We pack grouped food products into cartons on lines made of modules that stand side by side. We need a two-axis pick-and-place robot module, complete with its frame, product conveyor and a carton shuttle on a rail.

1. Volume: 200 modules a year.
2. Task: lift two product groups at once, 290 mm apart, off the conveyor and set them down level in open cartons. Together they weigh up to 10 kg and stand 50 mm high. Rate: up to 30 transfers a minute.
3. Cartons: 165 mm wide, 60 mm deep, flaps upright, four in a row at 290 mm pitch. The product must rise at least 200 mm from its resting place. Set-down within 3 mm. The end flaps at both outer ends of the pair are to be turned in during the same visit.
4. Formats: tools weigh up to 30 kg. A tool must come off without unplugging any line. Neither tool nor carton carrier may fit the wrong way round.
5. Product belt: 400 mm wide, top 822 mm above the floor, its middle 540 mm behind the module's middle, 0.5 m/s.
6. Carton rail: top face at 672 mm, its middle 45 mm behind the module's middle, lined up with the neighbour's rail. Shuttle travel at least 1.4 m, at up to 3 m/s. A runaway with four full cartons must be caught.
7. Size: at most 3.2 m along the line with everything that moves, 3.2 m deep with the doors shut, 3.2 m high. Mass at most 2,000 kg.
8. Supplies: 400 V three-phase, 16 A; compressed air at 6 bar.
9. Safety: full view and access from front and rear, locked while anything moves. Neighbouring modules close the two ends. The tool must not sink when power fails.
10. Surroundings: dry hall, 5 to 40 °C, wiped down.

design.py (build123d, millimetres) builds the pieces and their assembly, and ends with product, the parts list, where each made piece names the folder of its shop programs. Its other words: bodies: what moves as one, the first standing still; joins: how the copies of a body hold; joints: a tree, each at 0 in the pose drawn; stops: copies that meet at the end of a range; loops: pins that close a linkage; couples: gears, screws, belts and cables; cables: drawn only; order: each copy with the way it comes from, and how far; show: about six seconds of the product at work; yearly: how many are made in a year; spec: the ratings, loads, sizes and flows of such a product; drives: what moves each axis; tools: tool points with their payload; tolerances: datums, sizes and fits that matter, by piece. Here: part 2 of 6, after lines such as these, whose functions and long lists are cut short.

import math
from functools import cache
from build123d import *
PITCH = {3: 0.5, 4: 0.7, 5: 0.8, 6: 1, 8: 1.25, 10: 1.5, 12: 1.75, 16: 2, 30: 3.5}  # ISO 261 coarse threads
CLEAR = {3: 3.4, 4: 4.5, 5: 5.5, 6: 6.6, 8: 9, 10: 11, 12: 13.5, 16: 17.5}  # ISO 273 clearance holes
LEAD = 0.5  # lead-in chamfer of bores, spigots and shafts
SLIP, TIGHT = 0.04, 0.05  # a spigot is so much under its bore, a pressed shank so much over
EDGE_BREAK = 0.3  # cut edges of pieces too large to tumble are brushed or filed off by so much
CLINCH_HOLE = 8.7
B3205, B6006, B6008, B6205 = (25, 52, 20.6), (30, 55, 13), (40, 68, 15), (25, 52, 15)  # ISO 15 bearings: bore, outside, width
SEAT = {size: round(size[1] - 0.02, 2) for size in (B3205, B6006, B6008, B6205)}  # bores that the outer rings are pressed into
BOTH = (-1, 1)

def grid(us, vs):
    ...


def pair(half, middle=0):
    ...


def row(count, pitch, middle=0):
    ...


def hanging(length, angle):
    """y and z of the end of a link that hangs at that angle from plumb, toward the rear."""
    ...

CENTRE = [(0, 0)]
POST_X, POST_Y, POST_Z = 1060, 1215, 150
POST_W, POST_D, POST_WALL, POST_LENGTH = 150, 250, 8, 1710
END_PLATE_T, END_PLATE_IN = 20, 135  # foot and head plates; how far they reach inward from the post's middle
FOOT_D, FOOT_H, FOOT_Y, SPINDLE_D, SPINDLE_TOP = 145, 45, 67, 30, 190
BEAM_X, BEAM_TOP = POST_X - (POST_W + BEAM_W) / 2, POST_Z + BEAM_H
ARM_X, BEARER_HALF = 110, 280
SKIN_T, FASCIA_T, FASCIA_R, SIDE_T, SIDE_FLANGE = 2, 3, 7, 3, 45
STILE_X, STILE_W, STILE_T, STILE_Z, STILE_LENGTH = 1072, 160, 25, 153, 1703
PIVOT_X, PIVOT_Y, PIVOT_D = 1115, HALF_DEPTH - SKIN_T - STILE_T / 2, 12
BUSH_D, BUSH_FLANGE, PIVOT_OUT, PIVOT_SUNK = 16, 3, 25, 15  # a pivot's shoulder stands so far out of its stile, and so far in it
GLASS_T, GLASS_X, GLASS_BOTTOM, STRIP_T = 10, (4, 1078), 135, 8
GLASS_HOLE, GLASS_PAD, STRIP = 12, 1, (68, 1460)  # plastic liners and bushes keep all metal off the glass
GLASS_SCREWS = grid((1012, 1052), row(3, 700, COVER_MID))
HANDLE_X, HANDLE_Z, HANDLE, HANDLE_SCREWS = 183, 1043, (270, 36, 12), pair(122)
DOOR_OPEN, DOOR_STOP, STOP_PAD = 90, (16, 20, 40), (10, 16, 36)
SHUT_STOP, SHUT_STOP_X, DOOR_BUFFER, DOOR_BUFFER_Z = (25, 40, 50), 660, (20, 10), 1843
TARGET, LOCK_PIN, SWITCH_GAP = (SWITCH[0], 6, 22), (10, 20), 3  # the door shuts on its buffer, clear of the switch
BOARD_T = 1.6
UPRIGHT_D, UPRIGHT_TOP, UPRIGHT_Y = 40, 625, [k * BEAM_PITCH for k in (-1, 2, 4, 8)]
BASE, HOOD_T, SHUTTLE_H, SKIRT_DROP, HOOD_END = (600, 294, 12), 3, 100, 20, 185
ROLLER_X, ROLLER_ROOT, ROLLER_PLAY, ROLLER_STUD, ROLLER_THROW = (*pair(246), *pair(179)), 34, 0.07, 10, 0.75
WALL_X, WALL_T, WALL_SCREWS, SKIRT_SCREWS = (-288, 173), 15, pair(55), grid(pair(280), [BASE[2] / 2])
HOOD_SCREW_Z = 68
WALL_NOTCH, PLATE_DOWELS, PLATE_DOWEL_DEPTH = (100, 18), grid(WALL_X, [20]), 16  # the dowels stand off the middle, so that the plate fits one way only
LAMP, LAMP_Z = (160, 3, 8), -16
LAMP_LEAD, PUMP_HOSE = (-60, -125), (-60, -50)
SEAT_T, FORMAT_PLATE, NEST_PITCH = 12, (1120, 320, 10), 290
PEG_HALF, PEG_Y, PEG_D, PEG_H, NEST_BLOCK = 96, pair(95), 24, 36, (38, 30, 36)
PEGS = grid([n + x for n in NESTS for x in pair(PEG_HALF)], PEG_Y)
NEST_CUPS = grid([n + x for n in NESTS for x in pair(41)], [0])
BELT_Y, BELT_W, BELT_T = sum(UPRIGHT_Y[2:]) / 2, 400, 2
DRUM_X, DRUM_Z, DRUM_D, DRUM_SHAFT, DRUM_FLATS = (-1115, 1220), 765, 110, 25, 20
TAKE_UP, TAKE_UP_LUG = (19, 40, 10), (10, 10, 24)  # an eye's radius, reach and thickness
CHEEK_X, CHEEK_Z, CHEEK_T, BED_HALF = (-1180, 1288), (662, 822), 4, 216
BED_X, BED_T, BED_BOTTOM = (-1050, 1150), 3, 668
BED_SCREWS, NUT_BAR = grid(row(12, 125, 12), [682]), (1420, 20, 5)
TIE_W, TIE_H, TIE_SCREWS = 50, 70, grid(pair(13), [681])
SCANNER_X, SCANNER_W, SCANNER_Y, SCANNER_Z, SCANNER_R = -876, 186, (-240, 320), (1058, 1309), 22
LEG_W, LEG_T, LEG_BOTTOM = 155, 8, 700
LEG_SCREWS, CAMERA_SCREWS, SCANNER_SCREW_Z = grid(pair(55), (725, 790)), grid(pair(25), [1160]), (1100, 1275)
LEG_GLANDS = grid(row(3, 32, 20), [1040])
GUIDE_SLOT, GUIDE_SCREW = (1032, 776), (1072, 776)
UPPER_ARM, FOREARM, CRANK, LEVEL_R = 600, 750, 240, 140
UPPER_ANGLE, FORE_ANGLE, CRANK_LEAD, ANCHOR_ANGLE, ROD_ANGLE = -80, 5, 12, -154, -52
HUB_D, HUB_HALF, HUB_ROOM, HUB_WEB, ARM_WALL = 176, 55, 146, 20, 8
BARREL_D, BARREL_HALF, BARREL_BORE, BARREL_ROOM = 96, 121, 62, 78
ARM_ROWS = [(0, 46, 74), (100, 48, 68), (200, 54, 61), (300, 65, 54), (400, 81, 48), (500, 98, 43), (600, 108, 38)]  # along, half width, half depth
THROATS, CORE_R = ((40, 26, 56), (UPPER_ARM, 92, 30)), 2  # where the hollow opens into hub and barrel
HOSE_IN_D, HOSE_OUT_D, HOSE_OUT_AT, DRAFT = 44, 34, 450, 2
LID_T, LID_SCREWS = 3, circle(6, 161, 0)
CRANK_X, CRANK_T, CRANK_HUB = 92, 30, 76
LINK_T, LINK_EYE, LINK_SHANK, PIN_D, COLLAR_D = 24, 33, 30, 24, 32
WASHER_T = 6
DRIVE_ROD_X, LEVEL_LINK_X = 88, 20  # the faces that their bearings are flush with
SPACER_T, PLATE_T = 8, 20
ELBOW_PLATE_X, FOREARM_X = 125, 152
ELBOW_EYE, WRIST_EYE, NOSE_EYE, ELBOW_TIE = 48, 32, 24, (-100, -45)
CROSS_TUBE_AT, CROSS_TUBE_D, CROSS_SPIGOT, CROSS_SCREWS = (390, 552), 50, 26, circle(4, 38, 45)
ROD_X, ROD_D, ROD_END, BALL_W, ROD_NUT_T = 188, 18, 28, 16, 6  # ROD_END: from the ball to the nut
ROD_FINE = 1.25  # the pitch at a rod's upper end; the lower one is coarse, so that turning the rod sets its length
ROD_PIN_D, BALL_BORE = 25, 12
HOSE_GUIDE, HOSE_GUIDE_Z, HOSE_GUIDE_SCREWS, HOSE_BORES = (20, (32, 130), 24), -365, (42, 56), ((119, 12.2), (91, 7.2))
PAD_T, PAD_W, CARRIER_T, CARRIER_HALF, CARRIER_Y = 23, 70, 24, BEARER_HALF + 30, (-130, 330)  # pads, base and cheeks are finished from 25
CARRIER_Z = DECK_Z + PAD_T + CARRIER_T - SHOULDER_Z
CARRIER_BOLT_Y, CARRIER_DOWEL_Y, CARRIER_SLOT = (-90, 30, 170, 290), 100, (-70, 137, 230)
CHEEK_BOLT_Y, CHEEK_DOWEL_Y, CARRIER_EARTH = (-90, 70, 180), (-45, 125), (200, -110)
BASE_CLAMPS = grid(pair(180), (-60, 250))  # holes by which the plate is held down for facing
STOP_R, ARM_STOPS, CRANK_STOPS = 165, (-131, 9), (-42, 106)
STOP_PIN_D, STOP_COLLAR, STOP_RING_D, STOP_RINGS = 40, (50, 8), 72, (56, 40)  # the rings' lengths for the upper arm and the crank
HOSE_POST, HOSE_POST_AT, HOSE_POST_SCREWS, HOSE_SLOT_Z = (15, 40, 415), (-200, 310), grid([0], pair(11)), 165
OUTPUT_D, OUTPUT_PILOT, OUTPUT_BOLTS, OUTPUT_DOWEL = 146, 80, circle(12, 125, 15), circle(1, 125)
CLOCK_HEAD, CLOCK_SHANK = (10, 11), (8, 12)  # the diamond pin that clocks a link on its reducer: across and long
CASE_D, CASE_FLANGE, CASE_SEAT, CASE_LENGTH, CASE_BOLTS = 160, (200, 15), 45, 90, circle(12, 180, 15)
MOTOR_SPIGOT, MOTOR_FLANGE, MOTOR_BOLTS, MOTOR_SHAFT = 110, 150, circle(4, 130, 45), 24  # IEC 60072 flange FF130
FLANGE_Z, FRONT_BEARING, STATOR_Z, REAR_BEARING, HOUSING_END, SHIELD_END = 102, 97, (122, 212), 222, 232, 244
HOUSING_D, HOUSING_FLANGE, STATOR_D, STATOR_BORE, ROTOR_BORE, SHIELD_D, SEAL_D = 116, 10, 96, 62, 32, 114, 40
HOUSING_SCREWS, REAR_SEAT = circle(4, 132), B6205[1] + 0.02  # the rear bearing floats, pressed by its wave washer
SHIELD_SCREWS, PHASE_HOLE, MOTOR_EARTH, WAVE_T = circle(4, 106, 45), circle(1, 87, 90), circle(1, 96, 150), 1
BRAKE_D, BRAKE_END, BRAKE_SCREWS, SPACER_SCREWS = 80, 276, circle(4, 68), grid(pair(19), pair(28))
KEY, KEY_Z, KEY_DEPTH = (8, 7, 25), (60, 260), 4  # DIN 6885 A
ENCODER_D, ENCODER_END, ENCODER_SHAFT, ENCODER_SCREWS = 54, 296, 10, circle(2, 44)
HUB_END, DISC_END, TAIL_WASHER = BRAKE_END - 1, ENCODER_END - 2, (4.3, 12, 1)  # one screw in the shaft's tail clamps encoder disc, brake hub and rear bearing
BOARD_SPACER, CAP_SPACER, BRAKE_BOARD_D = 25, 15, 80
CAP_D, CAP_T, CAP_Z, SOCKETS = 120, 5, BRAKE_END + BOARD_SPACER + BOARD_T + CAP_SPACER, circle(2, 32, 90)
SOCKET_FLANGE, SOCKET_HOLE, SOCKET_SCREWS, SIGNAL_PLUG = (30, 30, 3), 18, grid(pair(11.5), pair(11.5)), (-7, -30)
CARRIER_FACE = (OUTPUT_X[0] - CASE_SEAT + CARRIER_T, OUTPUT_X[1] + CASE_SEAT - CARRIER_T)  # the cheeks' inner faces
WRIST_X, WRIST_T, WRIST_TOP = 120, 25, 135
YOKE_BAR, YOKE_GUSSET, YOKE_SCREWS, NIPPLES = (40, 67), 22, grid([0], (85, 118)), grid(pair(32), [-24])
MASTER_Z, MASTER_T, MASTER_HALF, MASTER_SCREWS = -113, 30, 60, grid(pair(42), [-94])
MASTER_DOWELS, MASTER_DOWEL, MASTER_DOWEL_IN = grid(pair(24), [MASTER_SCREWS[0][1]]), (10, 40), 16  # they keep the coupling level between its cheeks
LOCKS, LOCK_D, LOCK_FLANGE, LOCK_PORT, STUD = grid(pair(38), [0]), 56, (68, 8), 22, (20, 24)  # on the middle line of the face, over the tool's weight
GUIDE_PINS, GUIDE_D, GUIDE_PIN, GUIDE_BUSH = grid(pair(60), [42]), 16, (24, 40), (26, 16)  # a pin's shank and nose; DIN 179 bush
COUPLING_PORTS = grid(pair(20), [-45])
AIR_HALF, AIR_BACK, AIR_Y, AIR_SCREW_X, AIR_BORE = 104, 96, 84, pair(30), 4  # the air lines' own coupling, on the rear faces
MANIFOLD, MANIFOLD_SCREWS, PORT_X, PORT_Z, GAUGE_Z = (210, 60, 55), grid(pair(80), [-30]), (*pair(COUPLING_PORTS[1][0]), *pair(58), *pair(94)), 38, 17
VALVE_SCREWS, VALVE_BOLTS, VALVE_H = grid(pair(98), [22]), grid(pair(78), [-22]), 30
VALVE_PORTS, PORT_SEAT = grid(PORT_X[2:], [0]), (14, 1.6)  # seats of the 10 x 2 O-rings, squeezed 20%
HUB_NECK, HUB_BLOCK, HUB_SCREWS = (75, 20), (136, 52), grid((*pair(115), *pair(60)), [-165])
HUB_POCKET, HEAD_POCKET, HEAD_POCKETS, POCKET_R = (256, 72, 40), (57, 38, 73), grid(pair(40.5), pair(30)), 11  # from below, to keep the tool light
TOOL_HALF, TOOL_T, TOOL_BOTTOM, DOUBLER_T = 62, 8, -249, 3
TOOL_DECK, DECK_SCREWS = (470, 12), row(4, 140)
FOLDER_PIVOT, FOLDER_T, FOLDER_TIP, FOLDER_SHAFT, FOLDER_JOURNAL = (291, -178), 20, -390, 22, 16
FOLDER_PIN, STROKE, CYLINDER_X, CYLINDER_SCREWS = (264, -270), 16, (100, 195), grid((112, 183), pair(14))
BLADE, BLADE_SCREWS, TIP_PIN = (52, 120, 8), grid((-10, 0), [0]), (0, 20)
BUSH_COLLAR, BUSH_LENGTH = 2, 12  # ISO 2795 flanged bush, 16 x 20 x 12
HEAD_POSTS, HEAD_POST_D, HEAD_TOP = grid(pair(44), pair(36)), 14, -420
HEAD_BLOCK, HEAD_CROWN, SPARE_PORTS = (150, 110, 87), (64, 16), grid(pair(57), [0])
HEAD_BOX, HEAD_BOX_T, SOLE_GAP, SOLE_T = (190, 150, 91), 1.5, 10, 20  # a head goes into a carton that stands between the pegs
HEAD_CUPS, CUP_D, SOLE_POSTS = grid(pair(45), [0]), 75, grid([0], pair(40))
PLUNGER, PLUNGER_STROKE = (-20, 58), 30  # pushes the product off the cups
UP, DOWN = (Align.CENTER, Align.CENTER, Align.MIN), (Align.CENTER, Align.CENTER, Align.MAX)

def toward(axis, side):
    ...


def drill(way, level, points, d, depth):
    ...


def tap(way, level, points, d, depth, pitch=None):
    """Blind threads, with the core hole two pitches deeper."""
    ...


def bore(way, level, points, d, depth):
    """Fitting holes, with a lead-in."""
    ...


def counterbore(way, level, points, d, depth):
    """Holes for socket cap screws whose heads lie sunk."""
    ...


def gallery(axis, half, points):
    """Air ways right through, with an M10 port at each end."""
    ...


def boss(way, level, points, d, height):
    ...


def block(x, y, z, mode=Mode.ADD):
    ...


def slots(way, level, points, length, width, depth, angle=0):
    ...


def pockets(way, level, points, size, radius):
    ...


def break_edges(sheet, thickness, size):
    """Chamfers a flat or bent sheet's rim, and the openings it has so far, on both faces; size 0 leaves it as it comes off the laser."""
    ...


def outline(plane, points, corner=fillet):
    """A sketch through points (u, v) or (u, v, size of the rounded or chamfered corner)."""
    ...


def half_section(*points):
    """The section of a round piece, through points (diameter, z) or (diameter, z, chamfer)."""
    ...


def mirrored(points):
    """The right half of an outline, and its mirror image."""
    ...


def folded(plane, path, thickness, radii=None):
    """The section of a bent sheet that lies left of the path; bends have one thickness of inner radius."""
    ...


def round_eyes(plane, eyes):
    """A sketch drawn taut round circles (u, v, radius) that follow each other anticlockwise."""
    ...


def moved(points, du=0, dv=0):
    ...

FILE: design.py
@cache
def make_shuttle_wall():
    half, height, (notch, rise) = BASE[1] / 2, SHUTTLE_H - HOOD_T - BASE[2], WALL_NOTCH  # notched for the rollers' nuts
    with BuildPart() as wall:
        extrude(outline(Plane.YZ, mirrored([(notch, 0), (notch, rise, 4), (half, rise), (half, height, 5)])), WALL_T / 2, both=True)
        slots("+x", WALL_T / 2, [(0, height / 2)], 60, 20, WALL_T)
        tap("-z", 0, grid([0], WALL_SCREWS), 6, 16)
        tap("+z", height, grid([0], WALL_SCREWS), 6, 18)
        drill("+z", height, [(0, PLATE_DOWELS[0][1])], 8, PLATE_DOWEL_DEPTH)
        for side in BOTH:
            tap(toward("y", side), side * half, [(0, HOOD_SCREW_Z - BASE[2])], 5, 11)
    return wall.part


@cache
def make_shuttle_hood(edge_break=EDGE_BREAK):
    half, end = BASE[1] / 2 + HOOD_T, BASE[0] / 2
    with BuildPart() as hood:
        extrude(folded(Plane.YZ, mirrored([(half, -SKIRT_DROP), (half, SHUTTLE_H)]), HOOD_T), end, both=True)
        skirt = [(-end, 2), (22 - end, -SKIRT_DROP), (end - 16, -SKIRT_DROP), (end, -4), (end, BASE[2] + 1), (HOOD_END, BASE[2] + 1, 3), (HOOD_END, SHUTTLE_H), (-end, SHUTTLE_H)]
        extrude(outline(Plane.XZ, skirt), half, both=True, mode=Mode.INTERSECT)
        slots("+y", half, grid(ROLLER_X, [-6]), 36, 8, 2 * half)
        break_edges(hood, HOOD_T, edge_break)
        drill("+y", half, SKIRT_SCREWS + grid(WALL_X, [HOOD_SCREW_Z]), CLEAR[5], 2 * half)
        drill("+z", SHUTTLE_H, PLATE_DOWELS, CLEAR[8], HOOD_T)
        drill("+z", SHUTTLE_H, grid(WALL_X, WALL_SCREWS), CLEAR[6], HOOD_T)
        drill("+z", SHUTTLE_H, [PUMP_HOSE], 30, HOOD_T)
        drill("-y", -half, [(LAMP_LEAD[0], LAMP_Z + 1.5)], 5, HOOD_T)
    return hood.part


@cache
def make_plate_seat():
    with BuildPart() as seat:
        with BuildSketch():
            RectangleRounded(24, 40, 4)
        extrude(amount=SEAT_T)
        drill("+z", SEAT_T, CENTRE, CLEAR[6], SEAT_T)
    return seat.part


@cache
def make_format_plate(edge_break=EDGE_BREAK):
    with BuildPart() as plate:
        with BuildSketch():
            RectangleRounded(*FORMAT_PLATE[:2], 12)
        extrude(amount=FORMAT_PLATE[2])
        break_edges(plate, FORMAT_PLATE[2], edge_break)
        drill("+z", FORMAT_PLATE[2], PEGS + grid(WALL_X, WALL_SCREWS), CLEAR[6], FORMAT_PLATE[2])
        drill("+z", FORMAT_PLATE[2], NEST_CUPS, 10, FORMAT_PLATE[2])
        for dowel, d in zip(PLATE_DOWELS, (8.1, 8.2)):  # the second hole allows for the dowels' distance
            drill("+z", FORMAT_PLATE[2], [dowel], d, FORMAT_PLATE[2])
    return plate.part


@cache
def make_nest_block(pegs=2):
    """Carries the pegs of two neighbouring nests."""
    holes = row(pegs, NEST_PITCH - 2 * PEG_HALF)
    with BuildPart() as riser:
        Box(NEST_BLOCK[0] + holes[-1] - holes[0], *NEST_BLOCK[1:], align=UP)
        drill("+z", NEST_BLOCK[2], grid(holes, [0]), CLEAR[6], NEST_BLOCK[2])
    return riser.part


def make_end_block():
    return make_nest_block(1)


@cache
def make_carton_peg():
    with BuildPart() as peg:
        revolve(half_section((0, 0), (PEG_D, 0, LEAD), (PEG_D, PEG_H - 10), (PEG_D - 8, PEG_H), (0, PEG_H)), Axis.Z)
        tap("-z", 0, CENTRE, 6, 18)
    return peg.part


# ---- Conveyor and scanner bridge

TIE_HOLES = [p for x in pair(BEAM_X) for p in moved(TIE_SCREWS, x)]
BED_NUTS = [*moved(LEG_SCREWS, SCANNER_X), GUIDE_SCREW]


@cache
def make_conveyor_cheek(edge_break=EDGE_BREAK):
    (left, right), (low, high) = CHEEK_X, CHEEK_Z
    with BuildPart() as cheek:
        edge = [(left + 22, low), (1197, low), (1197, low + 27, 3), (right, low + 27, 3), (right, high, 3), (left + 22, high), (left + 22, high - 12), (left, high - 12), (left, low + 8), (left + 22, low + 8)]
        extrude(outline(Plane.XZ, edge), CHEEK_T / 2, both=True)
        face = ("+y", CHEEK_T / 2)
        slots(*face, [(DRUM_X[1], DRUM_Z)], 40, CLEAR[10], CHEEK_T)  # jack screws tension and track the belt here
        slots(*face, [(1182, 732)], 52, 12, CHEEK_T)
        slots(*face, [GUIDE_SLOT], 50, 7, CHEEK_T)
        drill(*face, [(849, 738), (1206, 804), (1250, 732), *grid((885, 925), pair(20, 738))], 16, CHEEK_T)  # mounts for side guides
        drill(*face, grid((-1125, -1075, -1055, -1035, -1015), [682]), 7, CHEEK_T)
        break_edges(cheek, CHEEK_T, edge_break)
        drill(*face, BED_SCREWS, CLEAR[5], CHEEK_T)
        drill(*face, TIE_HOLES, CLEAR[8], CHEEK_T)
        drill(*face, moved(LEG_SCREWS, SCANNER_X), CLEAR[6], CHEEK_T)
        with BuildSketch(Plane.XZ), Locations((DRUM_X[0], DRUM_Z)):  # holds the drum motor's shaft by its flats
            Circle(DRUM_SHAFT / 2 + 0.15)
            Rectangle(2 * DRUM_SHAFT, DRUM_FLATS + 0.3, mode=Mode.INTERSECT)
        extrude(amount=CHEEK_T / 2, both=True, mode=Mode.SUBTRACT)
        drill(*face, [GUIDE_SCREW], CLEAR[6], CHEEK_T)
    return cheek.part


@cache
def make_take_up_eye():
    """Lies on an end of the idler's shaft; a jack screw draws it toward the lug"""
    radius, reach, thickness = TAKE_UP
    with BuildPart() as eye:
        with BuildSketch(Plane.XZ):
            Circle(radius)
            Rectangle(reach, TAKE_UP_LUG[2], align=(Align.MIN, Align.CENTER))
            Circle(DRUM_SHAFT / 2 + 0.15, mode=Mode.SUBTRACT)
        extrude(amount=thickness / 2, both=True)
        tap("+x", reach, CENTRE, 6, 23)
    return eye.part


@cache
def make_take_up_lug():
    """Welded inside a cheek's end"""
    with BuildPart() as lug:
        Box(*TAKE_UP_LUG)
        drill("+x", TAKE_UP_LUG[0] / 2, CENTRE, CLEAR[6], TAKE_UP_LUG[0])
    return lug.part


@cache
def make_conveyor_bed(edge_break=EDGE_BREAK):
    top = DRUM_Z + DRUM_D / 2 - 0.5
    with BuildPart() as bed:
        extrude(folded(Plane.YZ.offset(BED_X[0]), mirrored([(BED_HALF, BED_BOTTOM), (BED_HALF, top)]), BED_T), BED_X[1] - BED_X[0])
        break_edges(bed, BED_T, edge_break)
        drill("+y", BED_HALF, BED_SCREWS, CLEAR[5], 2 * BED_HALF)
        drill("+y", BED_HALF, TIE_HOLES, CLEAR[8], 2 * BED_HALF)
        drill("+y", BED_HALF, BED_NUTS, CLINCH_HOLE, 2 * BED_HALF)
    return bed.part


NUT_BAR_AT = ((BED_SCREWS[0][0] + BED_SCREWS[-1][0]) / 2, BED_SCREWS[0][1])


@cache
def make_nut_bar():
    """Spot-welded inside the bed's flange."""
    with BuildPart() as bar:
        Box(*NUT_BAR, align=UP)
        drill("+z", NUT_BAR[2], moved(BED_SCREWS, -NUT_BAR_AT[0], -NUT_BAR_AT[1]), 5, NUT_BAR[2])
    return bar.part


@cache
def make_conveyor_tie():
    half = BED_HALF - BED_T
    with BuildPart() as tie:
        Box(TIE_W, 2 * half, TIE_H, align=UP)
        drill("+z", TIE_H, grid([0], [y - BELT_Y for y in UPRIGHT_Y[2:]]), CLEAR[10], TIE_H)
        for side in BOTH:
            tap(toward("y", side), side * half, moved(TIE_SCREWS, 0, -UPRIGHT_TOP), 8, 17)
    return tie.part


@cache
def make_scanner_leg(edge_break=EDGE_BREAK):
    inside, (low, high) = SCANNER_W / 2 - SKIN_T, SCANNER_Z
    with BuildPart() as leg:
        extrude(outline(Plane.XZ, mirrored([(LEG_W / 2, LEG_BOTTOM, 3), (LEG_W / 2, low + 15, 4), (inside, low + 15), (inside, high - SKIN_T - 1, SCANNER_R)])), LEG_T / 2, both=True)
        face = ("+y", LEG_T / 2)
        slots(*face, [(0, 832)], 92, 12, LEG_T)
        slots(*face, [(-45, LEG_GLANDS[0][1])], 30, 12, LEG_T)
        break_edges(leg, LEG_T, edge_break)
        drill(*face, LEG_SCREWS + CAMERA_SCREWS, CLEAR[6], LEG_T)
        drill(*face, LEG_GLANDS, 12, LEG_T)
        for side in BOTH:
            tap(toward("x", side), side * inside, grid([0], SCANNER_SCREW_Z), 4, 11)
    return leg.part


LEG_Y = pair(BED_HALF + CHEEK_T + LEG_T / 2)


@cache
def make_scanner_cover(edge_break=EDGE_BREAK):
    with BuildPart() as cover:
        path = mirrored([(SCANNER_W / 2, SCANNER_Z[0]), (SCANNER_W / 2, SCANNER_Z[1])])
        extrude(folded(Plane.XZ.offset(-SCANNER_Y[1]), path, SKIN_T, [SCANNER_R] * 2), SCANNER_Y[1] - SCANNER_Y[0])
        break_edges(cover, SKIN_T, edge_break)
        drill("+x", SCANNER_W / 2, grid(LEG_Y, SCANNER_SCREW_Z), CLEAR[4], SCANNER_W)
    return cover.part


@cache
def make_scanner_end():
    half = SCANNER_W / 2 - SKIN_T
    with BuildPart() as end:
        extrude(outline(Plane.XZ, mirrored([(half, SCANNER_Z[0]), (half, SCANNER_Z[1] - SKIN_T, SCANNER_R)])), SKIN_T / 2, both=True)
    return end.part


# ---- Drive carrier and motors

CHEEK_MID = [face + side * CARRIER_T / 2 for side, face in zip(BOTH, CARRIER_FACE)]
CHEEK_SEATS = ((CENTRE, CASE_D), ([hanging(LEVEL_R, ANCHOR_ANGLE)], PIN_D), ([hanging(STOP_R, a) for a in ARM_STOPS + CRANK_STOPS], STOP_PIN_D))


@cache
def make_carrier_base():
    (left, right, back), (front, rear) = CARRIER_SLOT, CARRIER_Y
    with BuildPart() as base:
        edge = [(-CARRIER_HALF, front, 10), (left, front, 5), (left, back, 25), (right, back, 25), (right, front, 5), (CARRIER_HALF, front, 10), (CARRIER_HALF, rear, 10), (-CARRIER_HALF, rear, 10)]
        extrude(outline(Plane.XY, edge), CARRIER_T)
        drill("+z", CARRIER_T, grid(pair(BEARER_HALF), CARRIER_BOLT_Y), CLEAR[16], CARRIER_T)
        drill("+z", CARRIER_T, grid(CHEEK_MID, CHEEK_BOLT_Y), CLEAR[12], CARRIER_T)
        drill("+z", CARRIER_T, grid(pair(BEARER_HALF), [CARRIER_DOWEL_Y]) + grid(CHEEK_MID, CHEEK_DOWEL_Y), 12, CARRIER_T)
        drill("+z", CARRIER_T, moved(HOSE_POST_SCREWS, *HOSE_POST_AT), CLEAR[6], CARRIER_T)
        tap("+z", CARRIER_T, [CARRIER_EARTH], 4, 10)
        drill("+z", CARRIER_T, BASE_CLAMPS, CLEAR[8], CARRIER_T)
    return base.part


@cache
def make_hose_post():
    """The arm's hoses are tied to it, and hang free from here to the hub."""
    thickness, width, height = HOSE_POST
    with BuildPart() as post:
        extrude(outline(Plane.YZ, mirrored([(width / 2, 0), (width / 2, height, 12)])), thickness / 2, both=True)
        slots("+x", thickness / 2, [(0, HOSE_SLOT_Z - CARRIER_Z)], 70, 16, thickness, 90)
        tap("-z", 0, HOSE_POST_SCREWS, 6, 14)
    return post.part


@cache
def make_stop_pin(length=STOP_RINGS[0]):
    """Pressed into a cheek; its ring meets upper arm or crank just beyond the controller's limit."""
    (collar, rise), shank, pin = STOP_COLLAR, STOP_PIN_D + TIGHT, STOP_PIN_D - SLIP
    with BuildPart() as stop:
        revolve(half_section((0, 1 - CARRIER_T), (shank, 1 - CARRIER_T, LEAD), (shank, 0), (collar, 0), (collar, rise), (pin, rise), (pin, rise + length, LEAD), (0, rise + length)), Axis.Z)
    return stop.part


def make_crank_stop_pin():
    return make_stop_pin(STOP_RINGS[1])


@cache
def make_carrier_cheek():
    with BuildPart() as cheek:
        extrude(outline(Plane.YZ, [(CARRIER_Y[0], CARRIER_Z), (210, CARRIER_Z), (210, 85, 30), (40, 165, 40), (-170, 165, 40), (-170, -145, 30)]), CARRIER_T / 2, both=True)
        for side in BOTH:
            for points, d in CHEEK_SEATS:
                bore(toward("x", side), side * CARRIER_T / 2, points, d, CARRIER_T)
        drill("+x", CARRIER_T / 2, CASE_BOLTS, 8, CARRIER_T)
        tap("-z", CARRIER_Z, grid([0], CHEEK_BOLT_Y), 12, 24)
        drill("-z", CARRIER_Z, grid([0], CHEEK_DOWEL_Y), 12, 20)
    return cheek.part


@cache
def make_motor_flange():
    nose, rear = CASE_LENGTH - 3.5, FRONT_BEARING + B6205[2]
    spigot, register = MOTOR_SPIGOT - SLIP, STATOR_D - SLIP
    with BuildPart() as flange:
        revolve(half_section((SEAL_D, nose), (spigot, nose, LEAD), (spigot, CASE_LENGTH), (MOTOR_FLANGE, CASE_LENGTH, LEAD), (MOTOR_FLANGE, FLANGE_Z, LEAD), (register, FLANGE_Z),
                             (register, rear, LEAD), (SEAT[B6205], rear, LEAD), (SEAT[B6205], FRONT_BEARING), (SEAL_D, FRONT_BEARING, LEAD)), Axis.Z)
        drill("+z", FLANGE_Z, MOTOR_BOLTS, CLEAR[8], FLANGE_Z - CASE_LENGTH)
        drill("+z", FLANGE_Z, HOUSING_SCREWS, 5, FLANGE_Z - CASE_LENGTH)
    return flange.part


@cache
def make_motor_housing():
    flange = FLANGE_Z + HOUSING_FLANGE
    with BuildPart() as housing:
        revolve(half_section((STATOR_D, FLANGE_Z, LEAD), (MOTOR_FLANGE, FLANGE_Z, LEAD), (MOTOR_FLANGE, flange, LEAD), (HOUSING_D, flange), (HOUSING_D, HOUSING_END), (STATOR_D, HOUSING_END, LEAD)), Axis.Z)
        drill("+z", flange, MOTOR_BOLTS, CLEAR[8], HOUSING_FLANGE)
        drill("+z", flange, HOUSING_SCREWS, CLEAR[5], HOUSING_FLANGE)
        tap("+z", HOUSING_END, SHIELD_SCREWS, 4, 11)
    return housing.part


@cache
def make_motor_shield():
    register, seat = STATOR_D - SLIP, REAR_BEARING + B6205[2] + WAVE_T
    with BuildPart() as shield:
        revolve(half_section((REAR_SEAT, REAR_BEARING, LEAD), (66, REAR_BEARING, LEAD), (66, HOUSING_END - 4), (register, HOUSING_END - 4, LEAD), (register, HOUSING_END), (SHIELD_D, HOUSING_END),
                             (SHIELD_D, SHIELD_END, LEAD), (SEAL_D, SHIELD_END), (SEAL_D, seat), (REAR_SEAT, seat)), Axis.Z)
        drill("+z", SHIELD_END, SHIELD_SCREWS, CLEAR[4], SHIELD_END - HOUSING_END)
        drill("+z", SHIELD_END, PHASE_HOLE, 6, SHIELD_END - REAR_BEARING)
        tap("+z", SHIELD_END, BRAKE_SCREWS, 4, 10)
        tap("+z", SHIELD_END, MOTOR_EARTH, 4, 8)
    return shield.part


@cache
def make_motor_shaft():
    nose, front, rear, tail = 42, FRONT_BEARING + B6205[2], REAR_BEARING + B6205[2], DISC_END - 0.5
    body, end, spindle = ROTOR_BORE - SLIP, MOTOR_SHAFT - SLIP, ENCODER_SHAFT - SLIP
    with BuildPart() as shaft:
        revolve(half_section((0, nose), (end, nose, LEAD), (end, CASE_LENGTH - 6), (B6205[0], CASE_LENGTH - 5), (B6205[0], front), (body, front, LEAD), (body, REAR_BEARING, LEAD),
                             (B6205[0], REAR_BEARING), (B6205[0], rear - 1.5), (end, rear - 0.5), (end, HUB_END - 0.5, LEAD), (spindle, HUB_END - 0.5), (spindle, tail, LEAD), (0, tail)), Axis.Z)
        slots("+x", MOTOR_SHAFT / 2, grid([0], KEY_Z), KEY[2], KEY[0], KEY_DEPTH, 90)
        tap("+z", tail, CENTRE, 4, 10)
    return shaft.part


@cache
def make_motor_cap():
    inside, end = SHIELD_D + 0.2, CAP_Z + CAP_T
    with BuildPart() as cap:
        revolve(half_section((inside, HOUSING_END + 0.3, LEAD), (CAP_D, HOUSING_END + 0.3), (CAP_D, end, 2), (0, end), (0, CAP_Z), (inside, CAP_Z)), Axis.Z)
        drill("+z", end, SPACER_SCREWS, CLEAR[3], CAP_T)
        drill("+z", end, SOCKETS, SOCKET_HOLE, CAP_T)
        drill("+z", end, [p for at in SOCKETS for p in moved(SOCKET_SCREWS, *at)], 3, CAP_T)
    return cap.part


@cache
def make_brake_board():
    with BuildPart() as board:
        Cylinder(BRAKE_BOARD_D / 2, BOARD_T, align=UP)
        drill("+z", BOARD_T, SPACER_SCREWS, 3.2, BOARD_T)
    return board.part


# ---- Arm: each link hangs along -z from its first pivot, whose axis is x

def arm_section(along, half_width, half_depth):
    """Across the upper arm; the flanks have draft from the parting plane."""
    narrow, corner = half_width - half_depth * math.tan(math.radians(DRAFT)), 0.55 * min(half_width, half_depth)
    return outline(Plane.XY.offset(-along), mirrored([(narrow, -half_depth, corner), (half_width, 0), (narrow, half_depth, corner)]))


@cache
def upper_arm_body():
    with BuildPart() as body:
        loft([arm_section(*r) for r in ARM_ROWS])
        boss("+x", -HUB_HALF, CENTRE, HUB_D, 2 * HUB_HALF)
        boss("+x", -BARREL_HALF, [(0, -UPPER_ARM)], BARREL_D, 2 * BARREL_HALF)
        fillet(body.faces().filter_by(GeomType.CYLINDER).edges().filter_by(GeomType.BSPLINE), ARM_WALL)
    return body.part


@cache
def upper_arm_room():
    """What the core leaves hollow, with the ways in and out for the hoses."""
    with BuildPart() as room:
        boss("+x", HUB_WEB - HUB_HALF, CENTRE, HUB_ROOM, 2 * HUB_HALF - HUB_WEB)
        boss("+x", 23 - BARREL_HALF, [(0, -UPPER_ARM)], BARREL_ROOM, 2 * (BARREL_HALF - 23))
        fillet([e for e in room.edges().filter_by(GeomType.CIRCLE) if e.arc_center.X != HUB_HALF], CORE_R)
        loft([arm_section(*r) for r in (THROATS[0], *[(along, width - ARM_WALL, depth - ARM_WALL) for along, width, depth in ARM_ROWS[2:-1]], THROATS[1])])
        boss("+z", 0, [(5, 0)], HOSE_IN_D, HUB_D / 2 + 20)
        boss("+x", -BARREL_HALF, [(0, -HOSE_OUT_AT)], HOSE_OUT_D, 2 * BARREL_HALF)
    return room.part


@cache
def make_upper_arm():
    with BuildPart() as arm:
        add(upper_arm_body())
        add(upper_arm_room(), mode=Mode.SUBTRACT)
        face = ("-x", -HUB_HALF)
        bore(*face, CENTRE, OUTPUT_PILOT, HUB_WEB)
        drill(*face, OUTPUT_BOLTS, CLEAR[10], HUB_WEB)
        drill(*face, OUTPUT_DOWEL, CLOCK_SHANK[0], HUB_WEB)
        tap("+x", HUB_HALF, LID_SCREWS, 6, 15)
        for side in BOTH:
            drill(toward("x", side), side * BARREL_HALF, [(0, -UPPER_ARM)], BARREL_BORE, 24)
            bore(toward("x", side), side * BARREL_HALF, [(0, -UPPER_ARM)], SEAT[B6008], B6008[2])
    return arm.part


@cache
def make_hub_lid():
    """Closes the upper arm's hub. Each reducer's own main bearing carries its link, so the two drives are not tied to each other."""
    with BuildPart() as lid:
        Cylinder(HUB_D / 2, LID_T, align=UP)
        drill("+z", LID_T, LID_SCREWS, CLEAR[6], LID_T)
    return lid.part


@cache
def make_crank():
    with BuildPart() as crank:
        extrude(round_eyes(Plane.YZ, [(0, 0, CRANK_HUB), (0, -CRANK, LINK_EYE)]), CRANK_T)
        extrude(round_eyes(Plane.YZ, [(0, -120, 30), (0, -185, 18)]), CRANK_T, mode=Mode.SUBTRACT)
        counterbore("-x", 0, OUTPUT_BOLTS, 10, CRANK_T)
        bore("+x", CRANK_T, CENTRE, OUTPUT_PILOT, 9)
        bore("-x", 0, [(0, -CRANK)], PIN_D, CRANK_T)
        drill("+x", CRANK_T, OUTPUT_DOWEL, CLOCK_SHANK[0], CLOCK_SHANK[1] + 4)
    return crank.part


@cache
def make_crank_pin():
    """Pressed into the drive rod's bearing on the bench; it slides into the crank, and a screw draws its collar home."""
    collar, shank, seat = CRANK_X - DRIVE_ROD_X, PIN_D - SLIP, B3205[0]
    end = collar + B3205[2] - 0.6
    with BuildPart() as pin:
        revolve(half_section((0, 1 - CRANK_T), (shank, 1 - CRANK_T, LEAD), (shank, 0), (COLLAR_D, 0), (COLLAR_D, collar), (seat, collar), (seat, end, LEAD), (0, end)), Axis.Z)
        tap("+z", end, CENTRE, 10, 22)
        tap("-z", 1 - CRANK_T, CENTRE, 10, 17)
    return pin.part


@cache
def make_link():
    """Drive rod and upper levelling link: both as long as the upper arm."""
    eyes = [(0, 0), (0, -UPPER_ARM)]
    with BuildPart() as link:
        with BuildSketch(Plane.YZ) as sketch:
            with Locations(*eyes):
                Circle(LINK_EYE)
            with Locations((0, -UPPER_ARM / 2)):
                Rectangle(LINK_SHANK, UPPER_ARM)
            fillet(sketch.vertices().filter_by(lambda v: abs(abs(v.X) - LINK_SHANK / 2) < 0.01), 40)
        extrude(amount=-LINK_T)
        drill("+x", 0, eyes, B3205[1] - 6, LINK_T)
        bore("+x", 0, eyes, SEAT[B3205], B3205[2])
    return link.part


PIN_SPANS = {"Anchor": (*CARRIER_FACE, LEVEL_LINK_X), "Elbow": (*pair(ELBOW_PLATE_X), LEVEL_LINK_X), "Forearm": (*pair(FOREARM_X), DRIVE_ROD_X)}  # left plate, right plate, the link's face
PIN_END = PLATE_T - 1


@cache
def cross_pin(name):
    """Ties two plates together and carries a link's bearing against its collar; the bearing slides freely up to its seat, and a sleeve fills the rest."""
    left, right, face = PIN_SPANS[name]
    shoulder, spigot, seat = face - B3205[2], PIN_D - SLIP, B3205[0]
    with BuildPart() as pin:
        revolve(half_section((0, left - PIN_END), (spigot, left - PIN_END, LEAD), (spigot, left), (COLLAR_D, left, LEAD), (COLLAR_D, shoulder, LEAD), (seat, shoulder), (seat, face - 2), (spigot, face - 0.5),
                             (spigot, right + PIN_END, LEAD), (0, right + PIN_END)), Axis.Z)
        tap("-z", left - PIN_END, CENTRE, 10, 26)
        tap("+z", right + PIN_END, CENTRE, 10, 26)
    return pin.part


@cache
def spacer(inside, outside, length):
    with BuildPart() as ring:
        revolve(half_section((inside, 0, LEAD), (outside, 0, 0.3), (outside, length, 0.3), (inside, length, LEAD)), Axis.Z)
    return ring.part


def pin_sleeve(name):
    return spacer(PIN_D + 0.2, COLLAR_D, PIN_SPANS[name][1] - PIN_SPANS[name][2])


def make_anchor_pin():
    return cross_pin("Anchor")


def make_elbow_pin():
    return cross_pin("Elbow")


def make_forearm_pin():
    return cross_pin("Forearm")


def make_anchor_sleeve():
    return pin_sleeve("Anchor")


def make_elbow_sleeve():
    return pin_sleeve("Elbow")


def make_forearm_sleeve():
    return pin_sleeve("Forearm")


def make_end_washer():
    return spacer(10.5, COLLAR_D, WASHER_T)


def make_elbow_spacer():
    return spacer(B6008[0] + 0.1, 48, SPACER_T)


def make_wrist_spacer():
    return spacer(B6006[0] + 0.1, 38, SPACER_T)


@cache
def make_rod_pin():
    """Pressed into an elbow plate or a wrist cheek; a rod's ball sits on its journal, and the screw only holds it there."""
    shank, journal, shoulder = ROD_PIN_D + TIGHT, BALL_BORE - SLIP, ROD_X - BALL_W / 2 - WRIST_X - WRIST_T
    end = shoulder + BALL_W - 0.5
    with BuildPart() as pin:
        revolve(half_section((0, 1 - PLATE_T), (shank, 1 - PLATE_T, LEAD), (shank, 0), (COLLAR_D, 0), (COLLAR_D, 3), (18, shoulder), (journal, shoulder), (journal, end, LEAD), (0, end)), Axis.Z)
        tap("+z", end, CENTRE, 8, 16)
    return pin.part


FOREARM_OUT = FOREARM_X + PLATE_T


@cache
def make_elbow_shaft():
    """Threaded M40 x 1.5 at both ends for KM8 locknuts."""
    shoulder, end, d = BARREL_HALF - B6008[2], FOREARM_OUT + 11, B6008[0]
    with BuildPart() as shaft:
        revolve(half_section((0, -end), (d, -end, 1), (d, -shoulder), (48, -shoulder, LEAD), (48, shoulder, LEAD), (d, shoulder), (d, end, 1), (0, end)), Axis.Z)
    return shaft.part

@cache
def make_elbow_plate():
    """The right-hand plate; it stays level, and so do the rods' pivots on it."""
    top, nose = hanging(LEVEL_R, ANCHOR_ANGLE), hanging(LEVEL_R, ROD_ANGLE)
    with BuildPart() as plate:
        extrude(round_eyes(Plane.YZ, [(0, 0, ELBOW_EYE), (*top, 24), (*nose, NOSE_EYE)]), PLATE_T)
        drill("+x", PLATE_T, CENTRE, BARREL_BORE, PLATE_T)
        bore("+x", PLATE_T, CENTRE, SEAT[B6008], B6008[2] + 1)
        bore("+x", PLATE_T, [top], PIN_D, PLATE_T)
        bore("+x", PLATE_T, [nose], ROD_PIN_D, PLATE_T)
        drill("+x", PLATE_T, [ELBOW_TIE], CLEAR[12], PLATE_T)
        extrude(round_eyes(Plane.YZ, [(-58, 62, 14), (-72, 5, 14)]), PLATE_T, mode=Mode.SUBTRACT)
    return plate.part


@cache
def make_left_elbow_plate():
    with BuildPart() as plate:
        add(mirror(make_elbow_plate(), Plane.YZ, mode=Mode.PRIVATE))
    return plate.part


@cache
def make_elbow_tie():
    with BuildPart() as tie:
        revolve(half_section((0, -ELBOW_PLATE_X), (30, -ELBOW_PLATE_X, LEAD), (30, ELBOW_PLATE_X, LEAD), (0, ELBOW_PLATE_X)), Axis.Z)
        for side in BOTH:
            tap(toward("z", side), side * ELBOW_PLATE_X, CENTRE, 12, 28)
    return tie.part


CROSS_TUBES = [(8, -CROSS_TUBE_AT[0]), (0, -CROSS_TUBE_AT[1])]


@cache
def make_forearm_side():
    pin = hanging(CRANK, CRANK_LEAD)
    with BuildPart() as side:
        extrude(round_eyes(Plane.YZ, [(0, 0, ELBOW_EYE), (0, -FOREARM, WRIST_EYE), (*pin, 28)]), PLATE_T / 2, both=True)
        for window in ([(4, -90, 28), (8, -170, 30)], [(8, -292, 30), (8, -326, 26)], [(6, -452, 22), (5, -494, 20)], [(3, -608, 17), (1, -690, 14)]):
            extrude(round_eyes(Plane.YZ, window), PLATE_T / 2, both=True, mode=Mode.SUBTRACT)
        face = ("+x", PLATE_T / 2)
        for points, d in ((CENTRE, B6008[0]), ([pin], PIN_D), (CROSS_TUBES, CROSS_SPIGOT), ([(0, -FOREARM)], B6006[0])):
            bore(*face, points, d, PLATE_T)
        drill(*face, [p for tube in CROSS_TUBES for p in moved(CROSS_SCREWS, *tube)], CLEAR[6], PLATE_T)
        drill(*face, grid(HOSE_GUIDE_SCREWS, [HOSE_GUIDE_Z]), 5, PLATE_T)
        drill("+z", ELBOW_EYE, CENTRE, 8, ELBOW_EYE)  # set screws keep shaft and pin from turning
        drill("-z", -FOREARM - WRIST_EYE, CENTRE, 8, WRIST_EYE)
    return side.part


@cache
def make_hose_guide():
    thickness, reach, height = HOSE_GUIDE
    with BuildPart() as guide:
        block(pair(thickness / 2), reach, pair(height / 2))
        drill("+x", thickness / 2, grid(HOSE_GUIDE_SCREWS, [0]), CLEAR[5], thickness)
        for y, d in HOSE_BORES:
            drill("+z", height / 2, [(0, y)], d, height)
    return guide.part


@cache
def make_cross_tube():
    spigot, end = CROSS_SPIGOT - SLIP, FOREARM_X + 10
    with BuildPart() as tube:
        revolve(half_section((20, -end), (spigot, -end, LEAD), (spigot, -FOREARM_X), (CROSS_TUBE_D, -FOREARM_X, LEAD), (CROSS_TUBE_D, FOREARM_X, LEAD), (spigot, FOREARM_X), (spigot, end, LEAD), (20, end)), Axis.Z)
        for side in BOTH:
            tap(toward("z", side), side * FOREARM_X, CROSS_SCREWS, 6, 18)
    return tube.part


@cache
def make_level_rod():
    half = FOREARM / 2 - ROD_END - ROD_NUT_T
    with BuildPart() as rod:
        Cylinder(ROD_D / 2, 2 * half)
        tap("-z", -half, CENTRE, 12, 24)
        tap("+z", half, CENTRE, 12, 24, ROD_FINE)
    return rod.part


# ---- Wrist

WRIST_BEARING = FOREARM_X - SPACER_T - B6006[2]


@cache
def make_wrist_pin():
    """Threaded M30 x 1.5 for a KM6 locknut."""
    end = FOREARM_OUT + 9 - WRIST_BEARING
    with BuildPart() as pin:
        revolve(half_section((0, -8), (38, -8, LEAD), (38, 0), (B6006[0], 0), (B6006[0], end, 1), (0, end)), Axis.Z)
    return pin.part


@cache
def make_wrist_cheek():
    """The right-hand cheek."""
    nose = hanging(LEVEL_R, ROD_ANGLE)
    with BuildPart() as cheek:
        edge = [(YOKE_BAR[0] / 2 + 3, WRIST_TOP, 4), (-YOKE_BAR[0] / 2 - 3, WRIST_TOP, 4), (-42, -10, 40), (nose[0] - NOSE_EYE, nose[1] + 16, 14), (nose[0] - NOSE_EYE, MASTER_Z + 5, 14), (MASTER_HALF, MASTER_Z + 5, 4), (MASTER_HALF, -40, 40)]
        extrude(outline(Plane.YZ, edge), WRIST_T)
        drill("+x", WRIST_T, CENTRE, B6006[1] - 6, WRIST_T)
        bore("+x", WRIST_T, CENTRE, SEAT[B6006], WRIST_X + WRIST_T - WRIST_BEARING)
        counterbore("+x", WRIST_T, YOKE_SCREWS + MASTER_SCREWS, 8, WRIST_T)
        drill("+x", WRIST_T, MASTER_DOWELS, MASTER_DOWEL[0], WRIST_T)
        bore("+x", WRIST_T, [nose], ROD_PIN_D, WRIST_T)
    return cheek.part


@cache
def make_left_wrist_cheek():
    with BuildPart() as cheek:
        add(mirror(make_wrist_cheek(), Plane.YZ, mode=Mode.PRIVATE))
    return cheek.part


@cache
def make_yoke_bar():
    depth, height = YOKE_BAR
    with BuildPart() as bar:
        gusset = [(WRIST_X - 3 - YOKE_GUSSET, -height, 10), (WRIST_X - 3, -height - YOKE_GUSSET), (WRIST_X, -height - YOKE_GUSSET), (WRIST_X, 0)]
        extrude(outline(Plane.XZ, mirrored(gusset)), depth / 2, both=True)
        for side in BOTH:
            tap(toward("x", side), side * WRIST_X, moved(YOKE_SCREWS, 0, -WRIST_TOP), 8, 18)
        gallery("y", depth / 2, NIPPLES)
    return bar.part


@cache
def make_coupling_plate():
    """The robot's half of the tool coupling."""
    with BuildPart() as plate:
        Box(2 * WRIST_X, 2 * MASTER_HALF, MASTER_T, align=UP)
        drill("+z", MASTER_T, LOCKS, *LOCK_FLANGE)
        bore("+z", MASTER_T - LOCK_FLANGE[1], LOCKS, LOCK_D, MASTER_T)
        drill("+z", MASTER_T, COUPLING_PORTS, 8, MASTER_T)
        drill("+z", MASTER_T, COUPLING_PORTS, *PORT_SEAT)
        drill("-z", 0, GUIDE_PINS, GUIDE_D + 1, MASTER_T)
        bore("-z", 0, GUIDE_PINS, *GUIDE_BUSH)
        tap("+y", MASTER_HALF, grid(AIR_SCREW_X, [MASTER_T / 2]), 5, 11)
        counterbore("-z", 0, MANIFOLD_SCREWS, 6, MASTER_T)
        for side in BOTH:
            tap(toward("x", side), side * WRIST_X, moved(MASTER_SCREWS, 0, -MASTER_Z), 8, 18)
            drill(toward("x", side), side * WRIST_X, moved(MASTER_DOWELS, 0, -MASTER_Z), MASTER_DOWEL[0], MASTER_DOWEL_IN + 3)
    return plate.part


MANIFOLD_Y = MANIFOLD[1] / 2 - MASTER_HALF


@cache
def make_manifold():
    length, depth, height = MANIFOLD
    with BuildPart() as manifold:
        Box(*MANIFOLD, align=UP)
        gallery("y", depth / 2, [*grid(PORT_X, [PORT_Z]), (0, GAUGE_Z)])  # hoses behind; plugs and the vacuum switch in front
        drill("-z", 0, moved(COUPLING_PORTS, 0, -MANIFOLD_Y), 8, PORT_Z)  # down to the coupling
        drill("+z", height, VALVE_PORTS, 5.5, height - PORT_Z)  # up to the valves
        drill("+z", height, VALVE_PORTS, *PORT_SEAT)
        tap("-z", 0, moved(MANIFOLD_SCREWS, 0, -MANIFOLD_Y), 6, 15)
        tap("+z", height, VALVE_SCREWS + VALVE_BOLTS, 4, 8)
    return manifold.part


# ---- Tool

HUB_TOP = MASTER_Z - HUB_NECK[1]


@cache
def make_tool_hub():
    """The tool's half of the coupling."""
    (neck, rise), (half, height) = HUB_NECK, HUB_BLOCK
    with BuildPart() as hub:
        block(pair(half), pair(TOOL_HALF), (-rise - height, -rise))
        block(pair(neck), pair(TOOL_HALF), (-rise, 0))
        pockets("-z", -rise - height, CENTRE, HUB_POCKET, POCKET_R)
        tap("+z", 0, LOCKS, 12, 23)
        bore("+z", 0, GUIDE_PINS, GUIDE_D, GUIDE_PIN[0])
        tap("+y", TOOL_HALF, grid(AIR_SCREW_X, [-rise / 2]), 5, 13)
        drill("+z", 0, COUPLING_PORTS, 10 - PITCH[10], rise + height)
        drill("+z", 0, COUPLING_PORTS, *PORT_SEAT)
        drill("-z", -rise - height, COUPLING_PORTS, 10, 12)
        for side in BOTH:
            tap(toward("y", side), side * TOOL_HALF, moved(HUB_SCREWS, 0, -MASTER_Z), 8, 18)
    return hub.part


DECK_HOLES = grid(DECK_SCREWS, [TOOL_BOTTOM + TOOL_DECK[1] / 2])


@cache
def make_tool_beam(edge_break=EDGE_BREAK):
    with BuildPart() as beam:
        extrude(outline(Plane.XZ, mirrored([(347, TOOL_BOTTOM, 3), (394, -158, 4), (372, -146, 10), (HUB_BLOCK[0], -138)])), TOOL_T / 2, both=True)
        face = ("+y", TOOL_T / 2)
        slots(*face, grid(pair(222), [-206]), 84, 16, TOOL_T)
        slots(*face, grid(pair(47), [-208]), 58, 16, TOOL_T)
        break_edges(beam, TOOL_T, edge_break)
        drill(*face, HUB_SCREWS, CLEAR[8], TOOL_T)
        drill(*face, DECK_HOLES, CLEAR[5], TOOL_T)
        drill(*face, grid(pair(FOLDER_PIVOT[0]), [FOLDER_PIVOT[1]]), FOLDER_JOURNAL + 4, TOOL_T)
        drill(*face, grid(pair(204), [-160]), 24, TOOL_T)
    return beam.part


@cache
def make_tool_doubler():
    half, height = HUB_BLOCK
    with BuildPart() as doubler:
        extrude(outline(Plane.XZ, mirrored([(half - 12, HUB_TOP - height, 4), (half, HUB_TOP - height + 14, 4), (half, HUB_TOP, 4)])), DOUBLER_T / 2, both=True)
        drill("+y", DOUBLER_T / 2, HUB_SCREWS, CLEAR[8], DOUBLER_T)
    return doubler.part


HEAD_X = pair(NEST_PITCH / 2)
DECK_POSTS = [p for x in HEAD_X for p in moved(HEAD_POSTS, x)]
DECK_CYLINDERS = [(side * x, y) for side in BOTH for x, y in CYLINDER_SCREWS]


@cache
def make_tool_deck():
    length, thickness = TOOL_DECK
    with BuildPart() as deck:
        Box(length, 2 * TOOL_HALF, thickness, align=UP)
        drill("+z", thickness, DECK_POSTS, CLEAR[6], thickness)
        drill("+z", thickness, DECK_CYLINDERS, CLEAR[5], thickness)
        slots("+z", thickness, CENTRE, 150, 70, thickness)
        for side in BOTH:
            tap(toward("y", side), side * TOOL_HALF, moved(DECK_HOLES, 0, -TOOL_BOTTOM), 5, 11)
    return deck.part


@cache
def make_folder():
    """Folds a carton's end flap; +x is outward."""
    pin = (FOLDER_PIN[0] - FOLDER_PIVOT[0], FOLDER_PIN[1] - FOLDER_PIVOT[1])
    with BuildPart() as folder:
        extrude(outline(Plane.XZ, [(-16, FOLDER_TIP), (6, FOLDER_TIP), (26, -70, 20), (26, 22, 20), (-26, 22, 20), (-44, -70, 20)]), FOLDER_T / 2, both=True)
        bore("-y", -FOLDER_T / 2, CENTRE, FOLDER_SHAFT, FOLDER_T)
        slots("-y", -FOLDER_T / 2, [pin], 24, 8.1, FOLDER_T, 90)
        tap("-z", FOLDER_TIP, BLADE_SCREWS, 4, 12)
    return folder.part


FOLDER_END = TOOL_HALF - BUSH_COLLAR + BUSH_LENGTH + 0.5


@cache
def make_folder_shaft():
    body, journal, shoulder, end = FOLDER_SHAFT + TIGHT, FOLDER_JOURNAL - 0.06, TOOL_HALF - BUSH_COLLAR - 0.3, FOLDER_END
    with BuildPart() as shaft:
        revolve(half_section((0, -end), (journal, -end, LEAD), (journal, -shoulder), (body - 1, -shoulder), (body - 1, -FOLDER_T / 2 - 2), (body, -FOLDER_T / 2), (body, FOLDER_T / 2),
                             (26, FOLDER_T / 2), (26, shoulder, LEAD), (journal, shoulder), (journal, end, LEAD), (0, end)), Axis.Z)
        for side in BOTH:
            tap(toward("z", side), side * end, CENTRE, 10, 18)
    return shaft.part


@cache
def make_folder_blade():
    width, length, thickness = BLADE
    with BuildPart() as blade:
        with BuildSketch():
            with Locations((8 - width / 2, 0)):
                RectangleRounded(width, length, 5)
        extrude(amount=thickness / 2, both=True)
        drill("+z", thickness / 2, BLADE_SCREWS, CLEAR[4], thickness)
        drill("+z", thickness / 2, grid([TIP_PIN[0]], pair(TIP_PIN[1])), 8, thickness)
    return blade.part


@cache
def tapped_post(length):
    with BuildPart() as post:
        revolve(half_section((0, 0), (HEAD_POST_D, 0, LEAD), (HEAD_POST_D, length, LEAD), (0, length)), Axis.Z)
        tap("-z", 0, CENTRE, 6, 18)
        tap("+z", length, CENTRE, 6, 18)
    return post.part


def make_head_post():
    return tapped_post(TOOL_BOTTOM - HEAD_TOP)


def make_sole_post():
    return tapped_post(HEAD_BOX[2] - HEAD_BOX_T + SOLE_GAP)


HEAD_SCREW_SEAT, GALLERY_Z, CROWN_PORTS = HEAD_POCKET[2] - HEAD_BLOCK[2], -66, grid(pair(18), [0])


@cache
def make_head_block():
    """Shares the vacuum between the head's cups; +x is outward."""
    length, depth, height = HEAD_BLOCK
    with BuildPart() as head:
        Box(*HEAD_BLOCK, align=DOWN)
        block(pair(HEAD_CROWN[0] / 2), pair(depth / 2), (0, HEAD_CROWN[1]))
        drill("+z", 0, HEAD_POSTS, CLEAR[6], height)
        pockets("-z", -height, HEAD_POCKETS, HEAD_POCKET, POCKET_R)
        drill("+z", HEAD_CROWN[1], SOLE_POSTS, CLEAR[6], height + HEAD_CROWN[1])
        drill("+z", HEAD_CROWN[1], SOLE_POSTS, 11, height + HEAD_CROWN[1] - 36)
        gallery("x", length / 2, [(0, GALLERY_Z)])
        for way, level, points in (("-z", -height, HEAD_CUPS), ("+z", HEAD_CROWN[1], CROWN_PORTS), ("+z", 0, SPARE_PORTS)):
            drill(way, level, points, 10, 12)
            drill(way, level, points, 10 - PITCH[10], abs(level - GALLERY_Z))
    return head.part


@cache
def make_head_box():
    length, depth, height = HEAD_BOX
    with BuildPart() as box:
        for plane, across, along in ((Plane.XZ, length, depth), (Plane.YZ, depth, length)):
            extrude(folded(plane, mirrored([(across / 2, -height), (across / 2, 0)]), HEAD_BOX_T), along / 2 - 2 * HEAD_BOX_T - 0.5, both=True)
        drill("+z", 0, HEAD_CUPS, 20, HEAD_BOX_T)
        drill("+z", 0, SOLE_POSTS, CLEAR[6], HEAD_BOX_T)
    return box.part


@cache
def make_head_sole():
    with BuildPart() as sole:
        with BuildSketch():
            RectangleRounded(*HEAD_BOX[:2], 4)
        extrude(amount=SOLE_T)
        drill("-z", 0, HEAD_CUPS, CUP_D + 4, SOLE_T)
        counterbore("-z", 0, SOLE_POSTS, 6, SOLE_T)
        drill("-z", 0, [PLUNGER], 12, SOLE_T)
    return sole.part


# ---- Bought parts

CAP_HEADS = {3: (5.5, 2.5), 4: (7, 3), 5: (8.5, 4), 6: (10, 5), 8: (13, 6), 10: (16, 8), 12: (18, 10), 16: (24, 14)}  # ISO 4762: head, key
BUTTON_HEADS = {4: (7.6, 2.2, 2.5), 5: (9.5, 2.75, 3), 6: (10.5, 3.3, 4), 8: (14, 4.4, 5), 10: (17.5, 5.5, 6)}  # ISO 7380: head, height, key


def hexagon(level, across, height, mode=Mode.ADD):
    with BuildSketch(Plane.XY.offset(level)) as flats:
        RegularPolygon(across / 2, 6, major_radius=False)
    extrude(flats.sketch, height, mode=mode)


@cache
def turned(*points):
    with BuildPart() as part:
        revolve(half_section(*points), Axis.Z)
    return part.part


@cache
def make_cap_screw(d, length):
    head, key = CAP_HEADS[d]
    with BuildPart() as screw:
        revolve(half_section((0, -length), (d, -length), (d, 0), (head, 0), (head, d, d / 10), (0, d)), Axis.Z)
        hexagon(d, key, -d / 2, Mode.SUBTRACT)
    return screw.part


@cache
def make_button_screw(d, length):
    head, height, key = BUTTON_HEADS[d]
    with BuildPart() as screw:
        revolve(half_section((0, -length), (d, -length), (d, 0), (head, 0), (head, 0.15 * height), (0.85 * head, 0.55 * height), (1.3 * key, height), (0, height)), Axis.Z)
        hexagon(height, key, -0.6 * height, Mode.SUBTRACT)
    return screw.part


def make_dowel(d, length):
    return turned((0, 0), (d, 0, d / 10), (d, length, d / 10), (0, length))


def ring(inside, outside, low, high):
    return turned((inside, low), (outside, low), (outside, high), (inside, high))


def race(size, play):
    """Where a ball bearing's rings meet; in all but the motors', the balls are drawn as a ridge on the inner ring."""
    inside, outside, width = size
    land, crest = (round(inside + share * (outside - inside), 1) + 2 * play for share in (0.32, 0.75))
    if size == B6205:
        return (land, 0), (land, width)
    return (land, 0), (land, 0.25 * width - play), (crest, 0.25 * width - play), (crest, 0.75 * width + play), (land, 0.75 * width + play), (land, width)


def make_inner_ring(size):
    return turned((size[0], size[2]), (size[0], 0), *race(size, 0))


def make_outer_ring(size):
    return turned((size[1], size[2]), (size[1], 0), *race(size, 0.04))


@cache
def make_nut(d, across, height):
    with BuildPart() as nut:
        hexagon(0, across, height)
        drill("+z", height, CENTRE, d, height)
    return nut.part


WASHERS = {8: (8.4, 16, 1.6), 10: (10.5, 20, 2), 12: (13, 24, 2.5)}  # ISO 7089: bore, outside, thickness


def make_washer(d):
    return ring(*WASHERS[d][:2], 0, WASHERS[d][2])


@cache
def make_locknut(d, outside, height):
    """DIN 981 slotted nut."""
    with BuildPart() as nut:
        revolve(half_section((d, 0), (outside, 0, 1), (outside, height, 1), (d, height)), Axis.Z)
        with PolarLocations(outside / 2, 4):
            Box(5, 6, height, align=UP, mode=Mode.SUBTRACT)
    return nut.part


@cache
def make_hex_spacer(length, d=3, across=5.5):
    with BuildPart() as pillar:
        hexagon(0, across, length)
        boss("-z", 0, CENTRE, d, d + 3)
        drill("+z", length, CENTRE, d, d + 5)
    return pillar.part


@cache
def make_o_ring(inside, cord):
    with BuildPart() as seal:
        Torus((inside + cord) / 2, cord / 2)
    return seal.part


def make_clinch_nut():
    return turned((6, -0.9), (CLINCH_HOLE, -0.9), (CLINCH_HOLE, 0), (11, 0), (11, 4), (6, 4))


@cache
def make_set_screw():
    with BuildPart() as screw:
        revolve(half_section((0, -16), (8, -16, 0.6), (8, 0), (0, 0)), Axis.Z)
        hexagon(0, 4, -6, Mode.SUBTRACT)
    return screw.part


def make_tapping_screw():
    return turned((0, -9.5), (2.9, -9.5), (2.9, 0), (5.6, 0), (5.6, 2.2, 0.8), (0, 2.2))


@cache
def make_gland():
    with BuildPart() as gland:
        revolve(half_section((6.5, -8), (12, -8), (12, 5.5), (16.8, 5.5), (16.8, 17), (12, 22), (6.5, 22)), Axis.Z)
        hexagon(0, 15, 3.5)
        drill("+z", 22, CENTRE, 6.5, 30)
    return gland.part


@cache
def make_foot():
    with BuildPart() as foot:
        revolve(half_section((0, 0), (FOOT_D, 0, 3), (FOOT_D, FOOT_H - 5, 3), (50, FOOT_H), (SPINDLE_D, FOOT_H), (SPINDLE_D, SPINDLE_TOP, 2), (0, SPINDLE_TOP)), Axis.Z)
        hexagon(FOOT_H, 32, 14)
    return foot.part


def make_handle_bush():
    return turned((6.2, -4.5), (GLASS_HOLE - 0.2, -4.5), (GLASS_HOLE - 0.2, 0), (16, 0), (16, GLASS_PAD), (6.2, GLASS_PAD))


def make_hose_grommet():
    return turned((26, 1.5), (34, 1.5), (34, 0), (30, 0), (30, -HOOD_T), (34, -HOOD_T), (34, -HOOD_T - 1.5), (26, -HOOD_T - 1.5))


def make_door_grommet():
    return turned((8, 1.5), (16, 1.5), (16, 0), (12, 0), (12, -8, 1), (8, -8))


@cache
def make_switch_target():
    with BuildPart() as target:
        Box(*TARGET, align=DOWN)
        boss("-y", -TARGET[1] / 2, [(0, -TARGET[2] / 2)], *LOCK_PIN)
    return target.part


@cache
def make_stop_pad():
    with BuildPart() as pad:
        Box(*STOP_PAD)
    return pad.part


def make_door_buffer():
    d, height = DOOR_BUFFER
    return turned((0, -10), (6, -10), (6, 0), (d, 0), (d, height, 1), (0, height))


def make_door_bush():
    return turned((PIVOT_D + 0.03, -END_PLATE_T), (BUSH_D, -END_PLATE_T, LEAD), (BUSH_D, 0), (22, 0), (22, BUSH_FLANGE), (PIVOT_D + 0.03, BUSH_FLANGE))


def make_door_pivot():
    """ISO 7379 shoulder screw, 12 x 40."""
    shoulder = PIVOT_OUT + PIVOT_SUNK
    return turned((0, -shoulder - 16), (10, -shoulder - 16), (10, -shoulder), (PIVOT_D - SLIP, -shoulder), (PIVOT_D - SLIP, 0), (18, 0), (18, 9, 1), (0, 9))


HANDLE_HOLES = moved(grid(HANDLE_SCREWS, [0]), HANDLE_X, HANDLE_Z)


@cache
def make_door_glass():
    (free, hinged), top = GLASS_X, STILE_Z + STILE_LENGTH
    notch = POST_X - POST_W / 2 - 5
    with BuildPart() as glass:
        extrude(outline(Plane.XZ, [(free, GLASS_BOTTOM, 4), (notch, GLASS_BOTTOM), (notch, STILE_Z + 3, 8), (hinged, STILE_Z + 3), (hinged, top), (free, top, 4)]), GLASS_T / 2, both=True)
        drill("+y", GLASS_T / 2, GLASS_SCREWS + HANDLE_HOLES, GLASS_HOLE, GLASS_T)
    return glass.part
